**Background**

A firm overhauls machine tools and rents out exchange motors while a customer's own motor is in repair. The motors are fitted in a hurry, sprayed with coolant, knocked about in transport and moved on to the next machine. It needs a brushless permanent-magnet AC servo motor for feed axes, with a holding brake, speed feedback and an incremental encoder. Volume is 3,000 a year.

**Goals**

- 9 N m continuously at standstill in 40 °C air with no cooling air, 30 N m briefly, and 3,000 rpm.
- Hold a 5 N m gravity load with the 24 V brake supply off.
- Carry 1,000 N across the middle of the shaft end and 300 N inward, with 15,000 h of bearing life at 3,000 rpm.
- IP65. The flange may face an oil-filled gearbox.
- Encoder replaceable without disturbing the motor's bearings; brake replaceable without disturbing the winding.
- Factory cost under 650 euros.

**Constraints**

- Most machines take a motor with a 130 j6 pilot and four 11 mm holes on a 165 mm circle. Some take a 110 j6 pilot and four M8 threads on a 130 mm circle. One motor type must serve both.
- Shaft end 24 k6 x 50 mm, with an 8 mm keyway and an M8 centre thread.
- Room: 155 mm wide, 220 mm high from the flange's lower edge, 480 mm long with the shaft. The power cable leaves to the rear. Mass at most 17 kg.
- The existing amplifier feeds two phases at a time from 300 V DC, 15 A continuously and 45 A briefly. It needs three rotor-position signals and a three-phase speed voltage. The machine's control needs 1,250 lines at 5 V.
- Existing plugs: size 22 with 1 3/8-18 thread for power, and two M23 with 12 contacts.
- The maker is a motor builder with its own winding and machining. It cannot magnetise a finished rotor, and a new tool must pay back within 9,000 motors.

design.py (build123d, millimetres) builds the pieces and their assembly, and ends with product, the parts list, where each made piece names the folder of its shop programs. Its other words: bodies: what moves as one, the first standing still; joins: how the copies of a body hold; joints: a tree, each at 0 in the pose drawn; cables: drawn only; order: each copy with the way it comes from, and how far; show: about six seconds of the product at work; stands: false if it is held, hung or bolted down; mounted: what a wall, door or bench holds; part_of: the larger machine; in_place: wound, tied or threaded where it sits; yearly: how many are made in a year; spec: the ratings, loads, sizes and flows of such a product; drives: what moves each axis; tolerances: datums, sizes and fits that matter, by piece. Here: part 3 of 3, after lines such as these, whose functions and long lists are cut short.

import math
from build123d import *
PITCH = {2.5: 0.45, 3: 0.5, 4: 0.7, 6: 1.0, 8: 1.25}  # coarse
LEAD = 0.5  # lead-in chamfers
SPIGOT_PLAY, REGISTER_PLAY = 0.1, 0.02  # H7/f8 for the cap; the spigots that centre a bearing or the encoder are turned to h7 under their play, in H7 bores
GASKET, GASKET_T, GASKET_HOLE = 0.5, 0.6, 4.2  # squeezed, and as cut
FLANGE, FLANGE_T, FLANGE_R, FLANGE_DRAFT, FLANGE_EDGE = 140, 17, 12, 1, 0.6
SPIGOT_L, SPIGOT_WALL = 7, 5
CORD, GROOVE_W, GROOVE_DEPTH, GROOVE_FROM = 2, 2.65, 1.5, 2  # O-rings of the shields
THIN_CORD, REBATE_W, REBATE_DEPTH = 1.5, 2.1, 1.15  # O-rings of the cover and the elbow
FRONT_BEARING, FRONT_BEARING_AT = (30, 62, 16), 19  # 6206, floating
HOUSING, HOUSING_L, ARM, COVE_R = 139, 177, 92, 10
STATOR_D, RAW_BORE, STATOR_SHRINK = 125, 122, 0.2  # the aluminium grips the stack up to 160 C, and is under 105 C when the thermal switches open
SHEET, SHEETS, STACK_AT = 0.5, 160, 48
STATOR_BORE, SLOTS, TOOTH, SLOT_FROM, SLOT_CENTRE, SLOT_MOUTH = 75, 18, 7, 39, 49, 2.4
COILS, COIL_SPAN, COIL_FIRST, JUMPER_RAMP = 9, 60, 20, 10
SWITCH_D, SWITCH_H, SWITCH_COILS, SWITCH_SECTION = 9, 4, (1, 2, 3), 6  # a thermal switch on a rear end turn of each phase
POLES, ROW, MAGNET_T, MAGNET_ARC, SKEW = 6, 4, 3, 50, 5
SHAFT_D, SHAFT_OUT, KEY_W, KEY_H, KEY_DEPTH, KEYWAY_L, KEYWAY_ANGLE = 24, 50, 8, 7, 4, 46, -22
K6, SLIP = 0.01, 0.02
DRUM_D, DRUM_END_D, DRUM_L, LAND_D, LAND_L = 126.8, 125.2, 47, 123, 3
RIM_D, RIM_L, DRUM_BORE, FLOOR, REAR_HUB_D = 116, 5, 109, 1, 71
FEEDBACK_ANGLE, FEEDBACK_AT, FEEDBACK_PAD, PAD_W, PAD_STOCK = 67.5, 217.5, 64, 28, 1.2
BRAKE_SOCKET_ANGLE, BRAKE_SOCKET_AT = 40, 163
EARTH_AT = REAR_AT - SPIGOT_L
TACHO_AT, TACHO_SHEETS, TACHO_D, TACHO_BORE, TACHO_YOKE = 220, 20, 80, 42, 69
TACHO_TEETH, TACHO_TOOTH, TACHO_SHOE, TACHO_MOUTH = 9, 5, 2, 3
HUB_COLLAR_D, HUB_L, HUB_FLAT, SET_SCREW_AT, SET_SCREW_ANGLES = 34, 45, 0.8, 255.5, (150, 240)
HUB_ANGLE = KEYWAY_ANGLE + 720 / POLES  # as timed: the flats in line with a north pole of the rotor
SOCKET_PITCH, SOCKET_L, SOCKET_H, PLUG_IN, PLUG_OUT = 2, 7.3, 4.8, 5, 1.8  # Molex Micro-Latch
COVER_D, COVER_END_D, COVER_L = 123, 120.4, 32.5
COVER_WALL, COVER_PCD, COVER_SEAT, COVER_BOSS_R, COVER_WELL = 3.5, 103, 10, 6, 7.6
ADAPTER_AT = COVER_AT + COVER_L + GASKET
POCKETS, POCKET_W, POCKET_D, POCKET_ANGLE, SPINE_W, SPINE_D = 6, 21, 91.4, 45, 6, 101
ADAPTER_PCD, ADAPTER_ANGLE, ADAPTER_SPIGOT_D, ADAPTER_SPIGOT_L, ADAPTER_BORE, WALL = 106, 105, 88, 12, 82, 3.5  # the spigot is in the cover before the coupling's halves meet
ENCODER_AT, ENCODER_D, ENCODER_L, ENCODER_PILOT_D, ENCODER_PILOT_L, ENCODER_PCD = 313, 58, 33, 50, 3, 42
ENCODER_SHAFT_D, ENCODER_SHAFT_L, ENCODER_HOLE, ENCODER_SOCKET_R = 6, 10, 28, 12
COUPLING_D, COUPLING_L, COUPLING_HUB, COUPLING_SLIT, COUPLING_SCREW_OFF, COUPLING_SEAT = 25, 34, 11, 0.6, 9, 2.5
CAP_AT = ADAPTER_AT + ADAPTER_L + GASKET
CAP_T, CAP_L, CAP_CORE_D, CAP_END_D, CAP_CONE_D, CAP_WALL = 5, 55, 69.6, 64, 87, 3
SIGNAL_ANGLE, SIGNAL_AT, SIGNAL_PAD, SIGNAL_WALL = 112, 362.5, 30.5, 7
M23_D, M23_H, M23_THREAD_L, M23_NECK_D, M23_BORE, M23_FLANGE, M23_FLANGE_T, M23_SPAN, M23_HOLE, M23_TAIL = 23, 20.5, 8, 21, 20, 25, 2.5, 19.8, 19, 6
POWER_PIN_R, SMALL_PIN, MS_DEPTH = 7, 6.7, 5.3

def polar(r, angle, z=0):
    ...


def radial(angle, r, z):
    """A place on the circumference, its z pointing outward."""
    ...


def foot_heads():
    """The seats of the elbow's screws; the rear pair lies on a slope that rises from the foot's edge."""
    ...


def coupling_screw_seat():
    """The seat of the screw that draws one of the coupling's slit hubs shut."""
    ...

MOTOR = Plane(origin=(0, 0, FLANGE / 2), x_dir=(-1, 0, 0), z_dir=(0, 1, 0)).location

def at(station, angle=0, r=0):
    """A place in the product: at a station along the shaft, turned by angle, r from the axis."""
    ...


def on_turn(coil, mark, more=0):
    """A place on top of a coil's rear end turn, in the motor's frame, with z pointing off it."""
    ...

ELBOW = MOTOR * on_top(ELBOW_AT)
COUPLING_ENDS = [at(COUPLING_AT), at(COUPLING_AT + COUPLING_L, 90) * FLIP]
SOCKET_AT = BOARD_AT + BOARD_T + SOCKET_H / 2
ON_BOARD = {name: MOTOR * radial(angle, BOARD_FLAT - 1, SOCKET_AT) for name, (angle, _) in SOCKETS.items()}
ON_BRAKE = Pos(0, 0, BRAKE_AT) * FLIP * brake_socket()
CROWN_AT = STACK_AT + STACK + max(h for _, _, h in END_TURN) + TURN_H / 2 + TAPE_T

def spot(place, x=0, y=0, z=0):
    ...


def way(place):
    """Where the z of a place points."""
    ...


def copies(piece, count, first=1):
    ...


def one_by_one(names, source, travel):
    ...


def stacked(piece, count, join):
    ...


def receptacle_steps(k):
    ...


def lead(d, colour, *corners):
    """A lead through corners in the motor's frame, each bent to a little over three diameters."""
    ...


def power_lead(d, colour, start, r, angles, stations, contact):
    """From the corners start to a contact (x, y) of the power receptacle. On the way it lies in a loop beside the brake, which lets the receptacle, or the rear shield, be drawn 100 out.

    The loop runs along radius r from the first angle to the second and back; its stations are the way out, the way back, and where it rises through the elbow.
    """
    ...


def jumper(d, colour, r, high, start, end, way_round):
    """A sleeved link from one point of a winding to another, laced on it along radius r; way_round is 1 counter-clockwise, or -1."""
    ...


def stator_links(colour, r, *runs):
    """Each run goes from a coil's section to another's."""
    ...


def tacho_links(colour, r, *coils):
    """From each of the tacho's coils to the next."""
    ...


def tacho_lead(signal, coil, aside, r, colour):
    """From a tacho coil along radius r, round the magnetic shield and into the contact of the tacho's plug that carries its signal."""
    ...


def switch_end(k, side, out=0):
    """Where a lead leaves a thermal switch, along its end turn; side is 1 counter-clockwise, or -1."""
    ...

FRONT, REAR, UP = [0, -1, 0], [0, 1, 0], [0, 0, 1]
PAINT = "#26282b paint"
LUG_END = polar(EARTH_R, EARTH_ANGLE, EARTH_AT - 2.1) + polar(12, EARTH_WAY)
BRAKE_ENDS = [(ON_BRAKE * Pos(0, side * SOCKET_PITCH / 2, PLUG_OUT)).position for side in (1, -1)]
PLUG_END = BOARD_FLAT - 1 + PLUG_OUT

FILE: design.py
ENCODER_LOOP = [(SIGNAL_PAD + GASKET - M23_TAIL, 0, SIGNAL_AT), (-16, 0, SIGNAL_AT), (-16, 21, SIGNAL_AT - 2), (ENCODER_SOCKET_R, 21, SIGNAL_AT - 4), (ENCODER_SOCKET_R, 0, SIGNAL_AT - 4),
                (ENCODER_SOCKET_R, 0, ENCODER_AT + ENCODER_L + PLUG_OUT)]  # slack to lift the cap and pull the plug
NBR, FKM = "rubber NBR", "rubber FKM"
BRAKE = "spring-applied holding brake 6.5 N m, 24 V, 16 W, class 155, 84 x 34, with varistor and keyed socket"
ENCODER = "optical incremental encoder, 58 mm synchro flange, 1250 lines, 5 V RS-422, to 100 C"
COUPLING = "plug-in jaw coupling 25 x 34 without backlash, two clamp hubs, bores 10 and 6, hard polyurethane spider to 110 C"
POWER_RECEPTACLE = "flange receptacle MIL-DTL-5015 size 22, 125 C, 4 crimp contacts 23 A (41 A briefly) 500 V and 4 of 13 A, the earth contact bonded to the shell"
SIGNAL_RECEPTACLE = "flange receptacle M23, 12 contacts, 7 A"
BEARING_6206 = "deep-groove ball bearing 6206-2RS, 30 x 62 x 16"


def made(folder, material, finish, **more):
    return {"folder": folder, "material": material, "finish": finish, **more}


def bought(name, material, finish, grams, **more):
    return {"bought": name, "material": material, "finish": finish, "grams": grams, **more}


def screw(name, finish="blackened steel"):
    return {"bought": name, "finish": finish}


def band(d, size, *heights, angle=0):
    """The band of a turned diameter, on each of its lands."""
    return [{"at": spot(Pos(polar(d / 2, angle, z))), "size": size} for z in heights]


def thread(d, start, end, male=False):
    return {"male": male, "d": d, "pitch": PITCH[d], "from": [round(v, 3) for v in start], "to": [round(v, 3) for v in end]}


CLAMP_THREAD = [thread(3, (coupling_screw_seat() * Pos(0, 0, -COUPLING_SEAT - COUPLING_SLIT / 2)).position, (coupling_screw_seat() * Pos(0, 0, -9)).position)]


product = {
    "name": "AC servo motor with brake, tacho and encoder",
    "yearly": 3000,
    "part_of": "machine tool feed axis",
    "stands": False,
    "mounted": ["Front shield-1"],
    "pieces": {
        "Housing": made("housing", "aluminium 6063-T6", PAINT),
        "Front shield": made("front_shield", "aluminium A356", "#8f8c7c aluminium"),  # bare in front, and painted black on its rim
        "Centring ring": made("centring_ring", "mild steel S235", "#7a7468 steel"),
        "Rear shield": made("rear_shield", "aluminium A356", PAINT),
        "Feedback cover": made("feedback_cover", "aluminium A380", PAINT),
        "Encoder adapter": made("encoder_adapter", "aluminium A380", PAINT),
        "Encoder cap": made("encoder_cap", "aluminium A380", PAINT),
        "Power elbow": made("power_elbow", "aluminium A380", PAINT),
        "Rating plate": made("rating_plate", "aluminium 5052-H32", "aluminium"),
        "Stator lamination": made("stator_lamination", "electrical steel M400-50A", "grey steel"),
        "Slot liner": made("slot_liner", "PET", "white plastic"),  # class 130: the winding runs at 110 C under rated load, and its switches open at 120
        "Slot wedge": made("slot_wedge", "PET", "white plastic"),
        "Shaft": made("shaft", "steel C45", "bright steel"),
        "Rotor lamination": made("rotor_lamination", "electrical steel M400-50A", "grey steel"),
        "Rotor end plate": made("rotor_end_plate", "aluminium 6061-T6", "aluminium"),
        "Bandage ring": made("bandage_ring", "stainless steel 304", "stainless steel"),
        "Bearing retainer": made("bearing_retainer", "mild steel S235", "zinc steel"),
        "Tacho hub": made("tacho_hub", "free-cutting steel 11SMnPb30", "blackened steel"),
        "Tacho lamination": made("tacho_lamination", "electrical steel M400-50A", "grey steel"),
        "Tacho clamp": made("tacho_clamp", "steel DC01", "zinc steel"),
        "Magnetic shield": made("magnetic_shield", "steel DC01", "zinc steel"),
        "Hall board": made("hall_board", "FR4", "green"),
        "Adapter gasket": made("adapter_gasket", NBR, "black rubber"),
        "Cap gasket": made("cap_gasket", NBR, "black rubber"),
        "Stator coil": bought("enamelled copper wire 2 x 1.0 mm, class 180, wound to 32 turns", "copper", "copper", 149),
        "End turn tape": bought("polyimide-backed glass tape 0.12 x 12, class 180, wound half-lapped", "glass fibre", "#d9b25a plastic", 1),
        "Thermal switch": bought("bimetal thermal switch 120 C, normally closed, 250 V 2.5 A, in an insulating cap for 4 kV", "steel", "white plastic", 2),
        "Magnet": bought("samarium-cobalt arc magnet R33.5 x 3 x 19.6, 50 degrees", "samarium cobalt", "nickel", 15.1),
        "Bandage": bought("glass banding tape 0.13 mm in epoxy, wound in three layers", "glass fibre", "#c9b878 plastic", 16),
        "Front bearing inner ring": bought(BEARING_6206, "bearing steel 100Cr6", "bright steel", 60),
        "Front bearing outer ring": bought(BEARING_6206, "bearing steel 100Cr6", "bright steel", 140),
        "Rear bearing inner ring": {"bought": "BEARING 6204"},
        "Rear bearing outer ring": {"bought": "BEARING 6204"},
        "Wave spring": bought("wave spring washer for bearing 6206, 61.6 x 52.3 x 0.7, 4.5 high, 120 N at 2.8", "spring steel", "bright steel", 4.6, flexible=True),
        "Shaft seal": bought("rotary shaft seal 30 x 47 x 7, type A, FKM", "rubber FKM", "black rubber", 16),
        "Circlip": bought("shaft circlip DIN 471 20 x 1.2, groove 19 x 1.3", "spring steel", "blackened spring steel", 1.3),
        "Brake body": bought(BRAKE, "mild steel S235", "zinc steel", 740),
        "Brake armature": bought(BRAKE, "mild steel S235", "grey steel", 118),
        "Brake disc": bought(BRAKE, "steel disc with linings", "black linings", 35),
        "Brake hub": bought("splined hub of the 6.5 N m holding brake, 20 teeth, bore 25 H7, keyway 8, 22 long", "steel C45", "blackened steel", 114),
        "Hub circlip": bought("shaft circlip DIN 471 25 x 1.2, groove 23.9 x 1.3", "spring steel", "blackened spring steel", 1.8),
        "Brake plug": bought("crimp plug, 2 contacts, pitch 2, 2 A, keyed, 150 C", "PPS-GF40", "white plastic", 0.2),
        "Brake key": bought("parallel key DIN6885 A 8 x 7 x 20, steel C45", "steel C45", "bright steel", 8),
        "Lead sleeve": bought("silicone-coated glass sleeving, bore 25, wall 0.5, cut 34 long", "silicone", "white silicone", 2),
        "Lock washer": bought("spring lock washer M4, DIN 127 B, 4.1 x 7.6 x 0.9", "zinc steel", "zinc steel", 0.2),
        "Earth lug": bought("bare ring terminal 2.5 mm2, M4", "copper, tinned", "tin", 1.2),
        "Tacho magnet": bought("bonded ring magnet 41 x 30 x 8, D-bore, 150 C, six poles round the rim", "bonded neodymium", "dark grey", 29),
        "Commutation magnet": bought("bonded ring magnet 41 x 24 x 4, D-bore, 150 C, six poles on the face", "bonded neodymium", "dark grey", 21),
        "Tacho coil": bought("enamelled copper wire 0.2 mm, class 180, wound to 60 turns", "copper", "copper", 5),
        "Standoff": bought("male-female hexagon standoff M4 x 8 + 8, 7 across flats, brass", "brass", "brass", 3, threads=[thread(4, (0, 0, -1.05), (0, 0, -8), True), thread(4, (0, 0, 8), (0, 0, 1.5))]),
        "Feedback socket": bought("board socket Molex Micro-Latch 53254-1070, keyed, 105 C", "PA6", "white plastic", 0.8),
        "Tacho socket": bought("board socket Molex Micro-Latch 53254-0470, keyed, 105 C", "PA6", "white plastic", 0.4),
        "Signal plug": bought("crimp plug Molex Micro-Latch 51065-1000, keyed, 105 C", "PA6", "white plastic", 0.6),
        "Tacho plug": bought("crimp plug Molex Micro-Latch 51065-0400, keyed, 105 C", "PA6", "white plastic", 0.3),
        "Encoder": bought(ENCODER, "aluminium", "aluminium", 190, threads=[thread(4, polar(ENCODER_PCD / 2, 120 * k), polar(ENCODER_PCD / 2, 120 * k, 8)) for k in range(3)]),
        "Encoder shaft": bought(ENCODER, "stainless steel", "bright steel", 7),
        "Coupling front hub": bought(COUPLING, "aluminium", "aluminium", 15, threads=CLAMP_THREAD),
        "Coupling rear hub": bought(COUPLING, "aluminium", "aluminium", 16, threads=CLAMP_THREAD),
        "Coupling spider": bought(COUPLING, "polyurethane", "white plastic", 2.3),
        "Power receptacle": bought(POWER_RECEPTACLE, "aluminium", "nickel", 25),
        "Power contacts": bought(POWER_RECEPTACLE, "brass pins in a neoprene insert", "#6b5420 brass", 18),
        "Signal receptacle": bought(SIGNAL_RECEPTACLE, "brass", "nickel", 25),
        "Signal contacts": bought(SIGNAL_RECEPTACLE, "gilt pins in a PBT insert", "#6b5420 brass", 7),
        "Power gasket": bought("flange gasket for receptacle MIL-DTL-5015 size 22, FKM", FKM, "black rubber", 0.8),
        "Signal gasket": bought("flange gasket for receptacle M23, FKM", FKM, "black rubber", 0.3),
        "Plate pin": bought("grooved pin 2 x 5, round head, steel, ISO 8746", "mild steel", "zinc steel", 0.2),
        "Shield O-ring": {"bought": "ORING 122x2", "material": FKM},
        "Elbow O-ring": {"bought": "ORING 29x1.5", "material": FKM},
        "Cover O-ring": {"bought": "ORING 116x1.5", "material": FKM},
        "Dowel": {"bought": "ISO2338 4x10"},
        "Stator pin": {"bought": "ISO2338 4x8"},
        # Every screw and standoff but the earth's goes in with thread locker, and the stator's pins with sealant
        "Flange screw": screw("ISO4762 M6x20"),
        "Rear shield screw": screw("ISO7380 M6x20"),
        "Retainer screw": screw("ISO4762 M4x10"),
        "Brake screw": screw("ISO4762 M4x40"),
        "Earth screw": screw("ISO4762 M4x10", "zinc steel"),
        "Elbow front screw": screw("ISO10642 M4x14"),
        "Elbow rear screw": screw("ISO10642 M4x16"),
        "Power receptacle screw": screw("ISO4762 M3x8"),
        "Signal receptacle screw": screw("ISO7045 M2.5x6"),
        "Hub screw": screw("ISO4026 M4x5"),
        "Board screw": screw("ISO7045 M4x6", "zinc steel"),
        "Cover screw": screw("ISO4762 M4x16"),
        "Adapter screw": screw("ISO4762 M4x12"),
        "Encoder screw": screw("ISO4762 M4x10"),
        "Coupling screw": screw("ISO4762 M3x8"),
        "Cap screw": screw("ISO4762 M4x12"),
    },
    "tolerances": {
        "Front shield": {"features": band(STATOR_D - REGISTER_PLAY, "h7", FLANGE_T + GROOVE_FROM / 2, FLANGE_T + GROOVE_FROM + GROOVE_W + LEAD)},
        "Housing": {"features": band(STATOR_D, "H7", SPIGOT_L / 2, HOUSING_L - SPIGOT_L / 2)},
        "Rear shield": {"features": band(STATOR_D - REGISTER_PLAY, "h7", -GROOVE_FROM / 2, -GROOVE_FROM - GROOVE_W - LEAD) + band(RIM_D - REGISTER_PLAY, "h7", DRUM_L + RIM_L / 2)},
        "Feedback cover": {"features": band(RIM_D, "H7", (REBATE_W + RIM_L) / 2) + band(ADAPTER_SPIGOT_D, "H7", COVER_L - COVER_WALL / 2)},
        "Encoder adapter": {"features": band(ADAPTER_SPIGOT_D - REGISTER_PLAY, "h7", -ADAPTER_SPIGOT_L / 2, angle=POCKET_ANGLE) + band(ENCODER_PILOT_D + SLIP, "H7", ENCODER_AT - ADAPTER_AT + ENCODER_PILOT_L / 2)},
    },
    "bodies": {
        "frame": ["Housing-1"],
        "rotor": ["Shaft-1", *copies("Rotor lamination", SHEETS), *copies("Magnet", POLES * ROW), *copies("Rotor end plate", 2), "Bandage-1", *copies("Bandage ring", 2), "Front bearing inner ring-1", "Rear bearing inner ring-1", "Circlip-1",
                  "Brake disc-1", "Brake hub-1", "Brake key-1", "Hub circlip-1", "Tacho hub-1", *copies("Hub screw", 2), "Tacho magnet-1", "Commutation magnet-1", "Coupling front hub-1", "Coupling spider-1", "Coupling rear hub-1", *copies("Coupling screw", 2), "Encoder shaft-1"],
    },
    "joints": [{"name": "shaft", "type": "hinge", "on": "frame", "moves": "rotor", "at": spot(at(FRONT_BEARING_AT + FRONT_BEARING[2] / 2)), "axis": FRONT}],
    "drives": [{"joint": "shaft", "by": ["Stator coil-1", "Magnet-1"], "rated": 9, "peak": 30, "speed": 18000, "brake": True}],
    "joins": [
        *stacked("Stator lamination", SHEETS, "weld"),  # six laser seams in the notches
        *[[name, "Housing-1", "press"] for name in copies("Stator lamination", SHEETS)],  # shrunk into the housing at 200 C, against a shoulder
        *[[name, "Housing-1", "press"] for name in copies("Stator pin", 2)],
        ["Lead sleeve-1", "Housing-1", "glue"],
        *[[name, "Stator lamination-1", "glue"] for name in copies("Slot liner", SLOTS)],  # impregnating varnish, as for coils, wedges and tape
        *[[f"Stator coil-{k + 1}", f"Slot liner-{2 * k + 2}", "glue"] for k in range(COILS)],
        *[[f"Slot wedge-{(2 * k + leg) % SLOTS + 1}", f"Stator coil-{k + 1}", "glue"] for k in range(COILS) for leg in (1, 4)],
        *[[f"End turn tape-{k + 1}", f"Stator coil-{k // 2 + 1}", "glue"] for k in range(2 * COILS)],
        *[[f"Thermal switch-{k + 1}", f"End turn tape-{2 * coil + 1}", "glue"] for k, coil in enumerate(SWITCH_COILS)],
        *[[name, "Shaft-1", "press"] for name in copies("Rotor lamination", SHEETS) + copies("Rotor end plate", 2) + ["Front bearing inner ring-1", "Rear bearing inner ring-1", "Brake key-1", "Brake hub-1"]],  # the core's seat is knurled
        *[[f"Magnet-{k + 1}", f"Rotor lamination-{(k // POLES) * SHEETS // ROW + SHEETS // ROW // 2}", "glue"] for k in range(POLES * ROW)],
        ["Bandage-1", "Magnet-1", "glue"],
        *[[f"Bandage ring-{k}", f"Rotor end plate-{k}", "press"] for k in (1, 2)],
        ["Circlip-1", "Shaft-1", "snap"],
        ["Hub circlip-1", "Shaft-1", "snap"],
        ["Coupling front hub-1", "Shaft-1", "clamp"],
        ["Coupling rear hub-1", "Encoder shaft-1", "clamp"],
        *[["Coupling spider-1", name, "press"] for name in ("Coupling front hub-1", "Coupling rear hub-1")],  # squeezed between the jaws
        ["Centring ring-1", "Front shield-1", "glue"],  # retaining compound
        ["Shaft seal-1", "Front shield-1", "press"],
        ["Dowel-1", "Housing-1", "press"],
        *[[name, "Housing-1", "press"] for name in copies("Plate pin", 2)],
        *stacked("Tacho lamination", TACHO_SHEETS, "glue"),  # bonding varnish
        *[[name, "Tacho lamination-1", "glue"] for name in copies("Tacho coil", TACHO_TEETH)],  # wound on teeth that are coated with epoxy, and varnished
        ["Tacho magnet-1", "Tacho hub-1", "glue"],
        ["Commutation magnet-1", "Tacho hub-1", "glue"],
        ["Feedback socket-1", "Hall board-1", "solder"],
        ["Tacho socket-1", "Hall board-1", "solder"],
        ["Signal plug-1", "Feedback socket-1", "press"],  # the four plugs hold by their friction locks
        ["Signal plug-2", "Encoder-1", "press"],
        ["Tacho plug-1", "Tacho socket-1", "press"],
        ["Brake plug-1", "Brake body-1", "press"],
    ],
    # The amplifier stands in its own cabinet, with the fuses and current limits, so every rail ends at one of the three receptacles.
    # Phases: 300 V bus, 12 A and 39 A briefly; power receptacle, leads U, V, W of 2.5 mm2, three coils in series each, star links. Earth: receptacle and its shell to the lug on the rear shield; housing and elbow meet it on bare faces.
    # Brake: 24 V, 0.7 A from the amplifier's brake output; a stop slows the shaft, drops the brake and then cuts the phases; power receptacle, two leads, plug. Thermal switches: 24 V, 10 mA input of the amplifier; two leads, the three in series.
    # Feedback: 15 V, 55 mA; feedback receptacle, ten-core harness, Hall board, whose three switches answer through the same harness; the tacho's coils lie three in series to a phase, in star, and four leads reach the board's second socket.
    # Encoder: 5 V, 120 mA from the machine's control; encoder receptacle, ten-core harness with A, B, index and their complements.
    "cables": [
        power_lead(3, "black PTFE", [on_turn(0, 10).position], 50, (55, 15), (160.5, 182, 164), (POWER_PIN_R, 0)),
        power_lead(3, "blue PTFE", [on_turn(1, 11).position], 45, (110, 152), (160.5, 182.5, 160), (0, POWER_PIN_R)),
        power_lead(3, "brown PTFE", [on_turn(2, 8).position], 49.5, (130, 172), (160.5, 182, 164), (-POWER_PIN_R, 0)),
        power_lead(3, "#7fb432 PTFE", [LUG_END], 54, (165, 185), (EARTH_AT - 2.1, 164, 172.5), (0, -POWER_PIN_R)),
        power_lead(1.6, "red silicone", BRAKE_ENDS[:1], 44.5, (20, -10), (BRAKE_SOCKET_AT - 1, 178, 168.5), (-SMALL_PIN, -SMALL_PIN)),
        power_lead(1.6, "red silicone", BRAKE_ENDS[1:], 45.5, (20, 0), (BRAKE_SOCKET_AT + 1, 175, 169), (SMALL_PIN, -SMALL_PIN)),
        power_lead(1.4, "white silicone", [switch_end(0, -1), switch_end(0, -1, 3)], 57, (55, 15), (158.5, 170, 158), (SMALL_PIN, SMALL_PIN)),
        power_lead(1.4, "white silicone", [switch_end(2, 1)], 57, (178, 198), (157, 168, 158), (-SMALL_PIN, SMALL_PIN)),
        *[jumper(1.4, "white silicone", 57.5, CROWN_AT + 1.5, switch_end(k, 1), switch_end(k + 1, -1), 1) for k in range(2)],
        *stator_links("black silicone", 45.5, ((0, 9), (6, 11), -1), ((6, 10), (3, 11), -1)),
        *stator_links("blue silicone", 56.5, ((1, 4), (7, 7), -1), ((7, 4), (4, 7), -1)),
        *stator_links("brown silicone", 48.5, ((2, 9), (5, 8), 1), ((5, 9), (8, 8), 1)),
        *stator_links("white silicone", 52.5, ((3, 7), (4, 4), 1), ((4, 5), (8, 6), 1)),
        lead(3, "grey PTFE", *[polar(r, FEEDBACK_ANGLE, z) for r, z in ((FEEDBACK_PAD + GASKET - M23_TAIL, FEEDBACK_AT), (47, FEEDBACK_AT), (51, SOCKET_AT), (PLUG_END, SOCKET_AT))]),
        *tacho_links("black PTFE", 25, 4, 7, 1), *tacho_links("blue PTFE", 27, 5, 8, 2), *tacho_links("brown PTFE", 29, 6, 0, 3), *tacho_links("white PTFE", 31, 1, 2, 3),
        tacho_lead("TACHO_U", 4, 0, 38, "black PTFE"), tacho_lead("TACHO_V", 5, 2, None, "blue PTFE"), tacho_lead("TACHO_W", 6, 0, 38, "brown PTFE"), tacho_lead("STAR", 3, 3, 40, "white PTFE"),
        lead(3, "grey PTFE", *[polar(r, SIGNAL_ANGLE, z) + polar(aside, SIGNAL_ANGLE + 90) for r, aside, z in ENCODER_LOOP]),
    ],
    "order": [
        {"group": "stator", "steps": [
            *one_by_one(copies("Stator lamination", SHEETS), REAR, 5),
            {"put": copies("Slot liner", SLOTS), "from": REAR, "travel": 90},
            {"put": copies("Slot wedge", SLOTS), "from": REAR, "travel": 90},  # the inserter draws wedges and coils in with one stroke
            *[{"put": [name], "in_place": "wound"} for name in copies("Stator coil", COILS) + copies("End turn tape", 2 * COILS)],
            {"put": copies("Thermal switch", len(SWITCH_COILS)), "from": REAR, "travel": 10},
        ]},
        {"group": "bearing wall", "steps": [
            {"put": ["Rear shield-1"]},
            {"put": ["Brake body-1", "Brake armature-1", "Brake disc-1"], "from": FRONT, "travel": 20},
            {"put": copies("Brake screw", 4), "from": FRONT, "travel": 45},
            {"put": ["Earth lug-1"], "from": FRONT, "travel": 40},
            {"put": ["Lock washer-1"], "from": FRONT, "travel": 40},
            {"put": ["Earth screw-1"], "from": FRONT, "travel": 45},
            {"put": ["Brake plug-1"], "from": way(MOTOR * ON_BRAKE), "travel": 12},
            {"put": ["Shield O-ring-2"], "from": FRONT, "travel": 45},
        ]},
        {"group": "rotor", "steps": [
            {"put": ["Shaft-1"]},
            *one_by_one(["Rotor end plate-1", *copies("Rotor lamination", SHEETS), "Rotor end plate-2"], REAR, 265),
            *[{"put": [f"Magnet-{k + 1}"], "from": way(MOTOR * radial(KEYWAY_ANGLE + 360 / POLES * (k % POLES), 0, 0)), "travel": 15} for k in range(POLES * ROW)],
            {"put": ["Bandage-1"], "in_place": "wound"},
            {"put": ["Bandage ring-1"], "from": FRONT, "travel": 100},
            {"put": ["Bandage ring-2"], "from": REAR, "travel": 175},  # the rotor is now balanced, with putty in its end plates' recesses
            {"put": ["Front bearing inner ring-1", "Front bearing outer ring-1"], "from": FRONT, "travel": 90},
            {"put": ["Brake key-1"], "from": way(MOTOR * radial(KEYWAY_ANGLE, 0, 0)), "travel": 15},
            {"put": ["Brake hub-1"], "from": REAR, "travel": 140},
            {"put": ["Hub circlip-1"], "from": REAR, "travel": 115},
            {"put": ["@bearing wall"], "from": REAR, "travel": 150},  # by hand, with 24 V on the brake, so that its disc finds the splines
            {"put": ["Rear bearing inner ring-1", "Rear bearing outer ring-1"], "from": REAR, "travel": 110},
            {"put": ["Circlip-1"], "from": REAR, "travel": 95},
            {"put": ["Bearing retainer-1"], "from": REAR, "travel": 95},
            {"put": copies("Retainer screw", 3), "from": REAR, "travel": 50},
        ]},
        {"group": "front", "steps": [
            {"put": ["Front shield-1"]},
            {"put": ["Shield O-ring-1"], "from": REAR, "travel": 20},
            {"put": ["Wave spring-1"], "from": REAR, "travel": 25},
        ]},
        {"group": "tacho rotor", "steps": [
            {"put": ["Tacho hub-1"]},
            {"put": ["Tacho magnet-1"], "from": REAR, "travel": 45},
            {"put": ["Commutation magnet-1"], "from": REAR, "travel": 20},
        ]},
        {"group": "tacho stator", "steps": [
            *one_by_one(copies("Tacho lamination", TACHO_SHEETS), REAR, 5),
            {"put": copies("Tacho coil", TACHO_TEETH), "in_place": "wound"},
        ]},
        {"group": "board", "steps": [
            {"put": ["Hall board-1"]},
            {"put": ["Feedback socket-1", "Tacho socket-1"], "from": REAR, "travel": 10},
        ]},
        {"group": "encoder", "steps": [
            {"put": ["Encoder-1", "Encoder shaft-1"]},
            {"put": ["Coupling rear hub-1"], "from": FRONT, "travel": 15},
            {"put": ["Coupling screw-2"], "from": way(COUPLING_ENDS[1] * coupling_screw_seat()), "travel": 20},
            {"put": ["Coupling spider-1"], "from": FRONT, "travel": 15},
            {"put": ["Encoder adapter-1"], "from": FRONT, "travel": 35},
            {"put": copies("Encoder screw", 3), "from": FRONT, "travel": 50},
            {"put": ["Adapter gasket-1"], "from": FRONT, "travel": 10},
        ]},
        {"put": ["Housing-1"]},
        {"put": copies("Stator pin", 2), "from": UP, "travel": 15},
        {"put": ["@stator"], "from": FRONT, "travel": 140},
        {"put": ["Lead sleeve-1"], "from": UP, "travel": 35},
        {"put": ["Dowel-1"], "from": REAR, "travel": 15},
        {"put": ["@rotor"], "from": REAR, "travel": 250},  # held between centres against the magnets' pull; 100 before home its leads go out through the sleeve, in sight
        {"put": copies("Rear shield screw", 4), "from": REAR, "travel": 70},
        {"put": ["@front"], "from": FRONT, "travel": 90},
        {"put": copies("Flange screw", 4), "from": FRONT, "travel": 35},
        {"put": ["Shaft seal-1"], "from": FRONT, "travel": 65},
        {"put": ["Centring ring-1"], "from": FRONT, "travel": 55},
        {"put": ["Elbow O-ring-1"], "from": UP, "travel": 30},
        {"put": ["Power elbow-1"], "from": UP, "travel": 30},
        *[{"put": [name], "from": way(ELBOW * p), "travel": 65} for name, p in zip(copies("Elbow front screw", 2) + copies("Elbow rear screw", 2), foot_heads())],
        {"put": ["Power gasket-1"], "from": REAR, "travel": 10},
        {"put": ["Power receptacle-1", "Power contacts-1"], "from": REAR, "travel": 20},  # the crimped leads are latched in outside, and their slack goes back beside the brake
        {"put": copies("Power receptacle screw", 4), "from": REAR, "travel": 30},
        {"put": ["@tacho rotor"], "from": REAR, "travel": 90},
        {"put": ["@tacho stator"], "from": REAR, "travel": 85},
        {"put": ["Tacho clamp-1"], "from": REAR, "travel": 70},
        {"put": copies("Standoff", 4), "from": REAR, "travel": 30},
        {"put": ["Magnetic shield-1"], "from": REAR, "travel": 60},
        {"put": copies("Standoff", 4, 5), "from": REAR, "travel": 20},
        {"put": ["@board"], "from": REAR, "travel": 50},
        {"put": copies("Board screw", 4), "from": REAR, "travel": 15},
        {"put": ["Tacho plug-1"], "from": way(ON_BOARD["tacho"]), "travel": 15},
        *receptacle_steps(0),
        {"put": ["Signal plug-1"], "from": way(ON_BOARD["feedback"]), "travel": 15},
        # Timing: the board is trimmed to the tacho's voltage; then a direct current in two phases holds the rotor, and the hub is turned to a Hall switch's edge and locked
        *[{"put": [name], "from": way(MOTOR * radial(HUB_ANGLE + a, 0, 0)), "travel": 15} for name, a in zip(copies("Hub screw", 2), SET_SCREW_ANGLES)],
        {"put": ["Cover O-ring-1"], "from": REAR, "travel": 60},
        {"put": ["Feedback cover-1"], "from": REAR, "travel": 60},
        {"put": copies("Cover screw", 4), "from": REAR, "travel": 45},
        {"put": ["Coupling front hub-1"], "from": REAR, "travel": 15},
        {"put": ["Coupling screw-1"], "from": way(COUPLING_ENDS[0] * coupling_screw_seat()), "travel": 20},
        {"put": ["@encoder"], "from": REAR, "travel": 30},  # its hub is first turned by hand to match the jaws on the shaft
        {"put": copies("Adapter screw", 3), "from": REAR, "travel": 60},
        {"group": "cap", "steps": [{"put": ["Encoder cap-1"]}, *receptacle_steps(1), {"put": ["Cap gasket-1"], "from": FRONT, "travel": 10}]},
        {"put": ["Signal plug-2"], "from": REAR, "travel": 12},
        {"put": ["@cap"], "from": REAR, "travel": 40},
        {"put": copies("Cap screw", 3), "from": REAR, "travel": 65},
        {"put": ["Rating plate-1"], "from": UP, "travel": 10},
        {"put": copies("Plate pin", 2), "from": UP, "travel": 12},
    ],
    "show": [
        {"move": {"shaft": 180}, "seconds": 1.2},
        {"move": {"shaft": -90}, "seconds": 1.2},
        {"move": {"shaft": 990}, "seconds": 2.4, "steady": True},
        {"move": {"shaft": 1080}, "seconds": 1.2},
    ],
    "spec": {
        "grams": 15400,
        "size": [FLANGE, SHAFT_OUT + CAP_AT + CAP_L, None],
        "ip": 65,
        "mates": [["Front shield-1", "PCD 165"]],
        "loads": [{"on": "Shaft-1", "newtons": 1000, "way": [0, 0, -1], "at": spot(at(-SHAFT_OUT / 2))}, {"on": "Shaft-1", "newtons": 300, "way": REAR, "at": spot(at(-SHAFT_OUT))}, {"joint": "shaft", "newton_metres": 30}],
    },
}
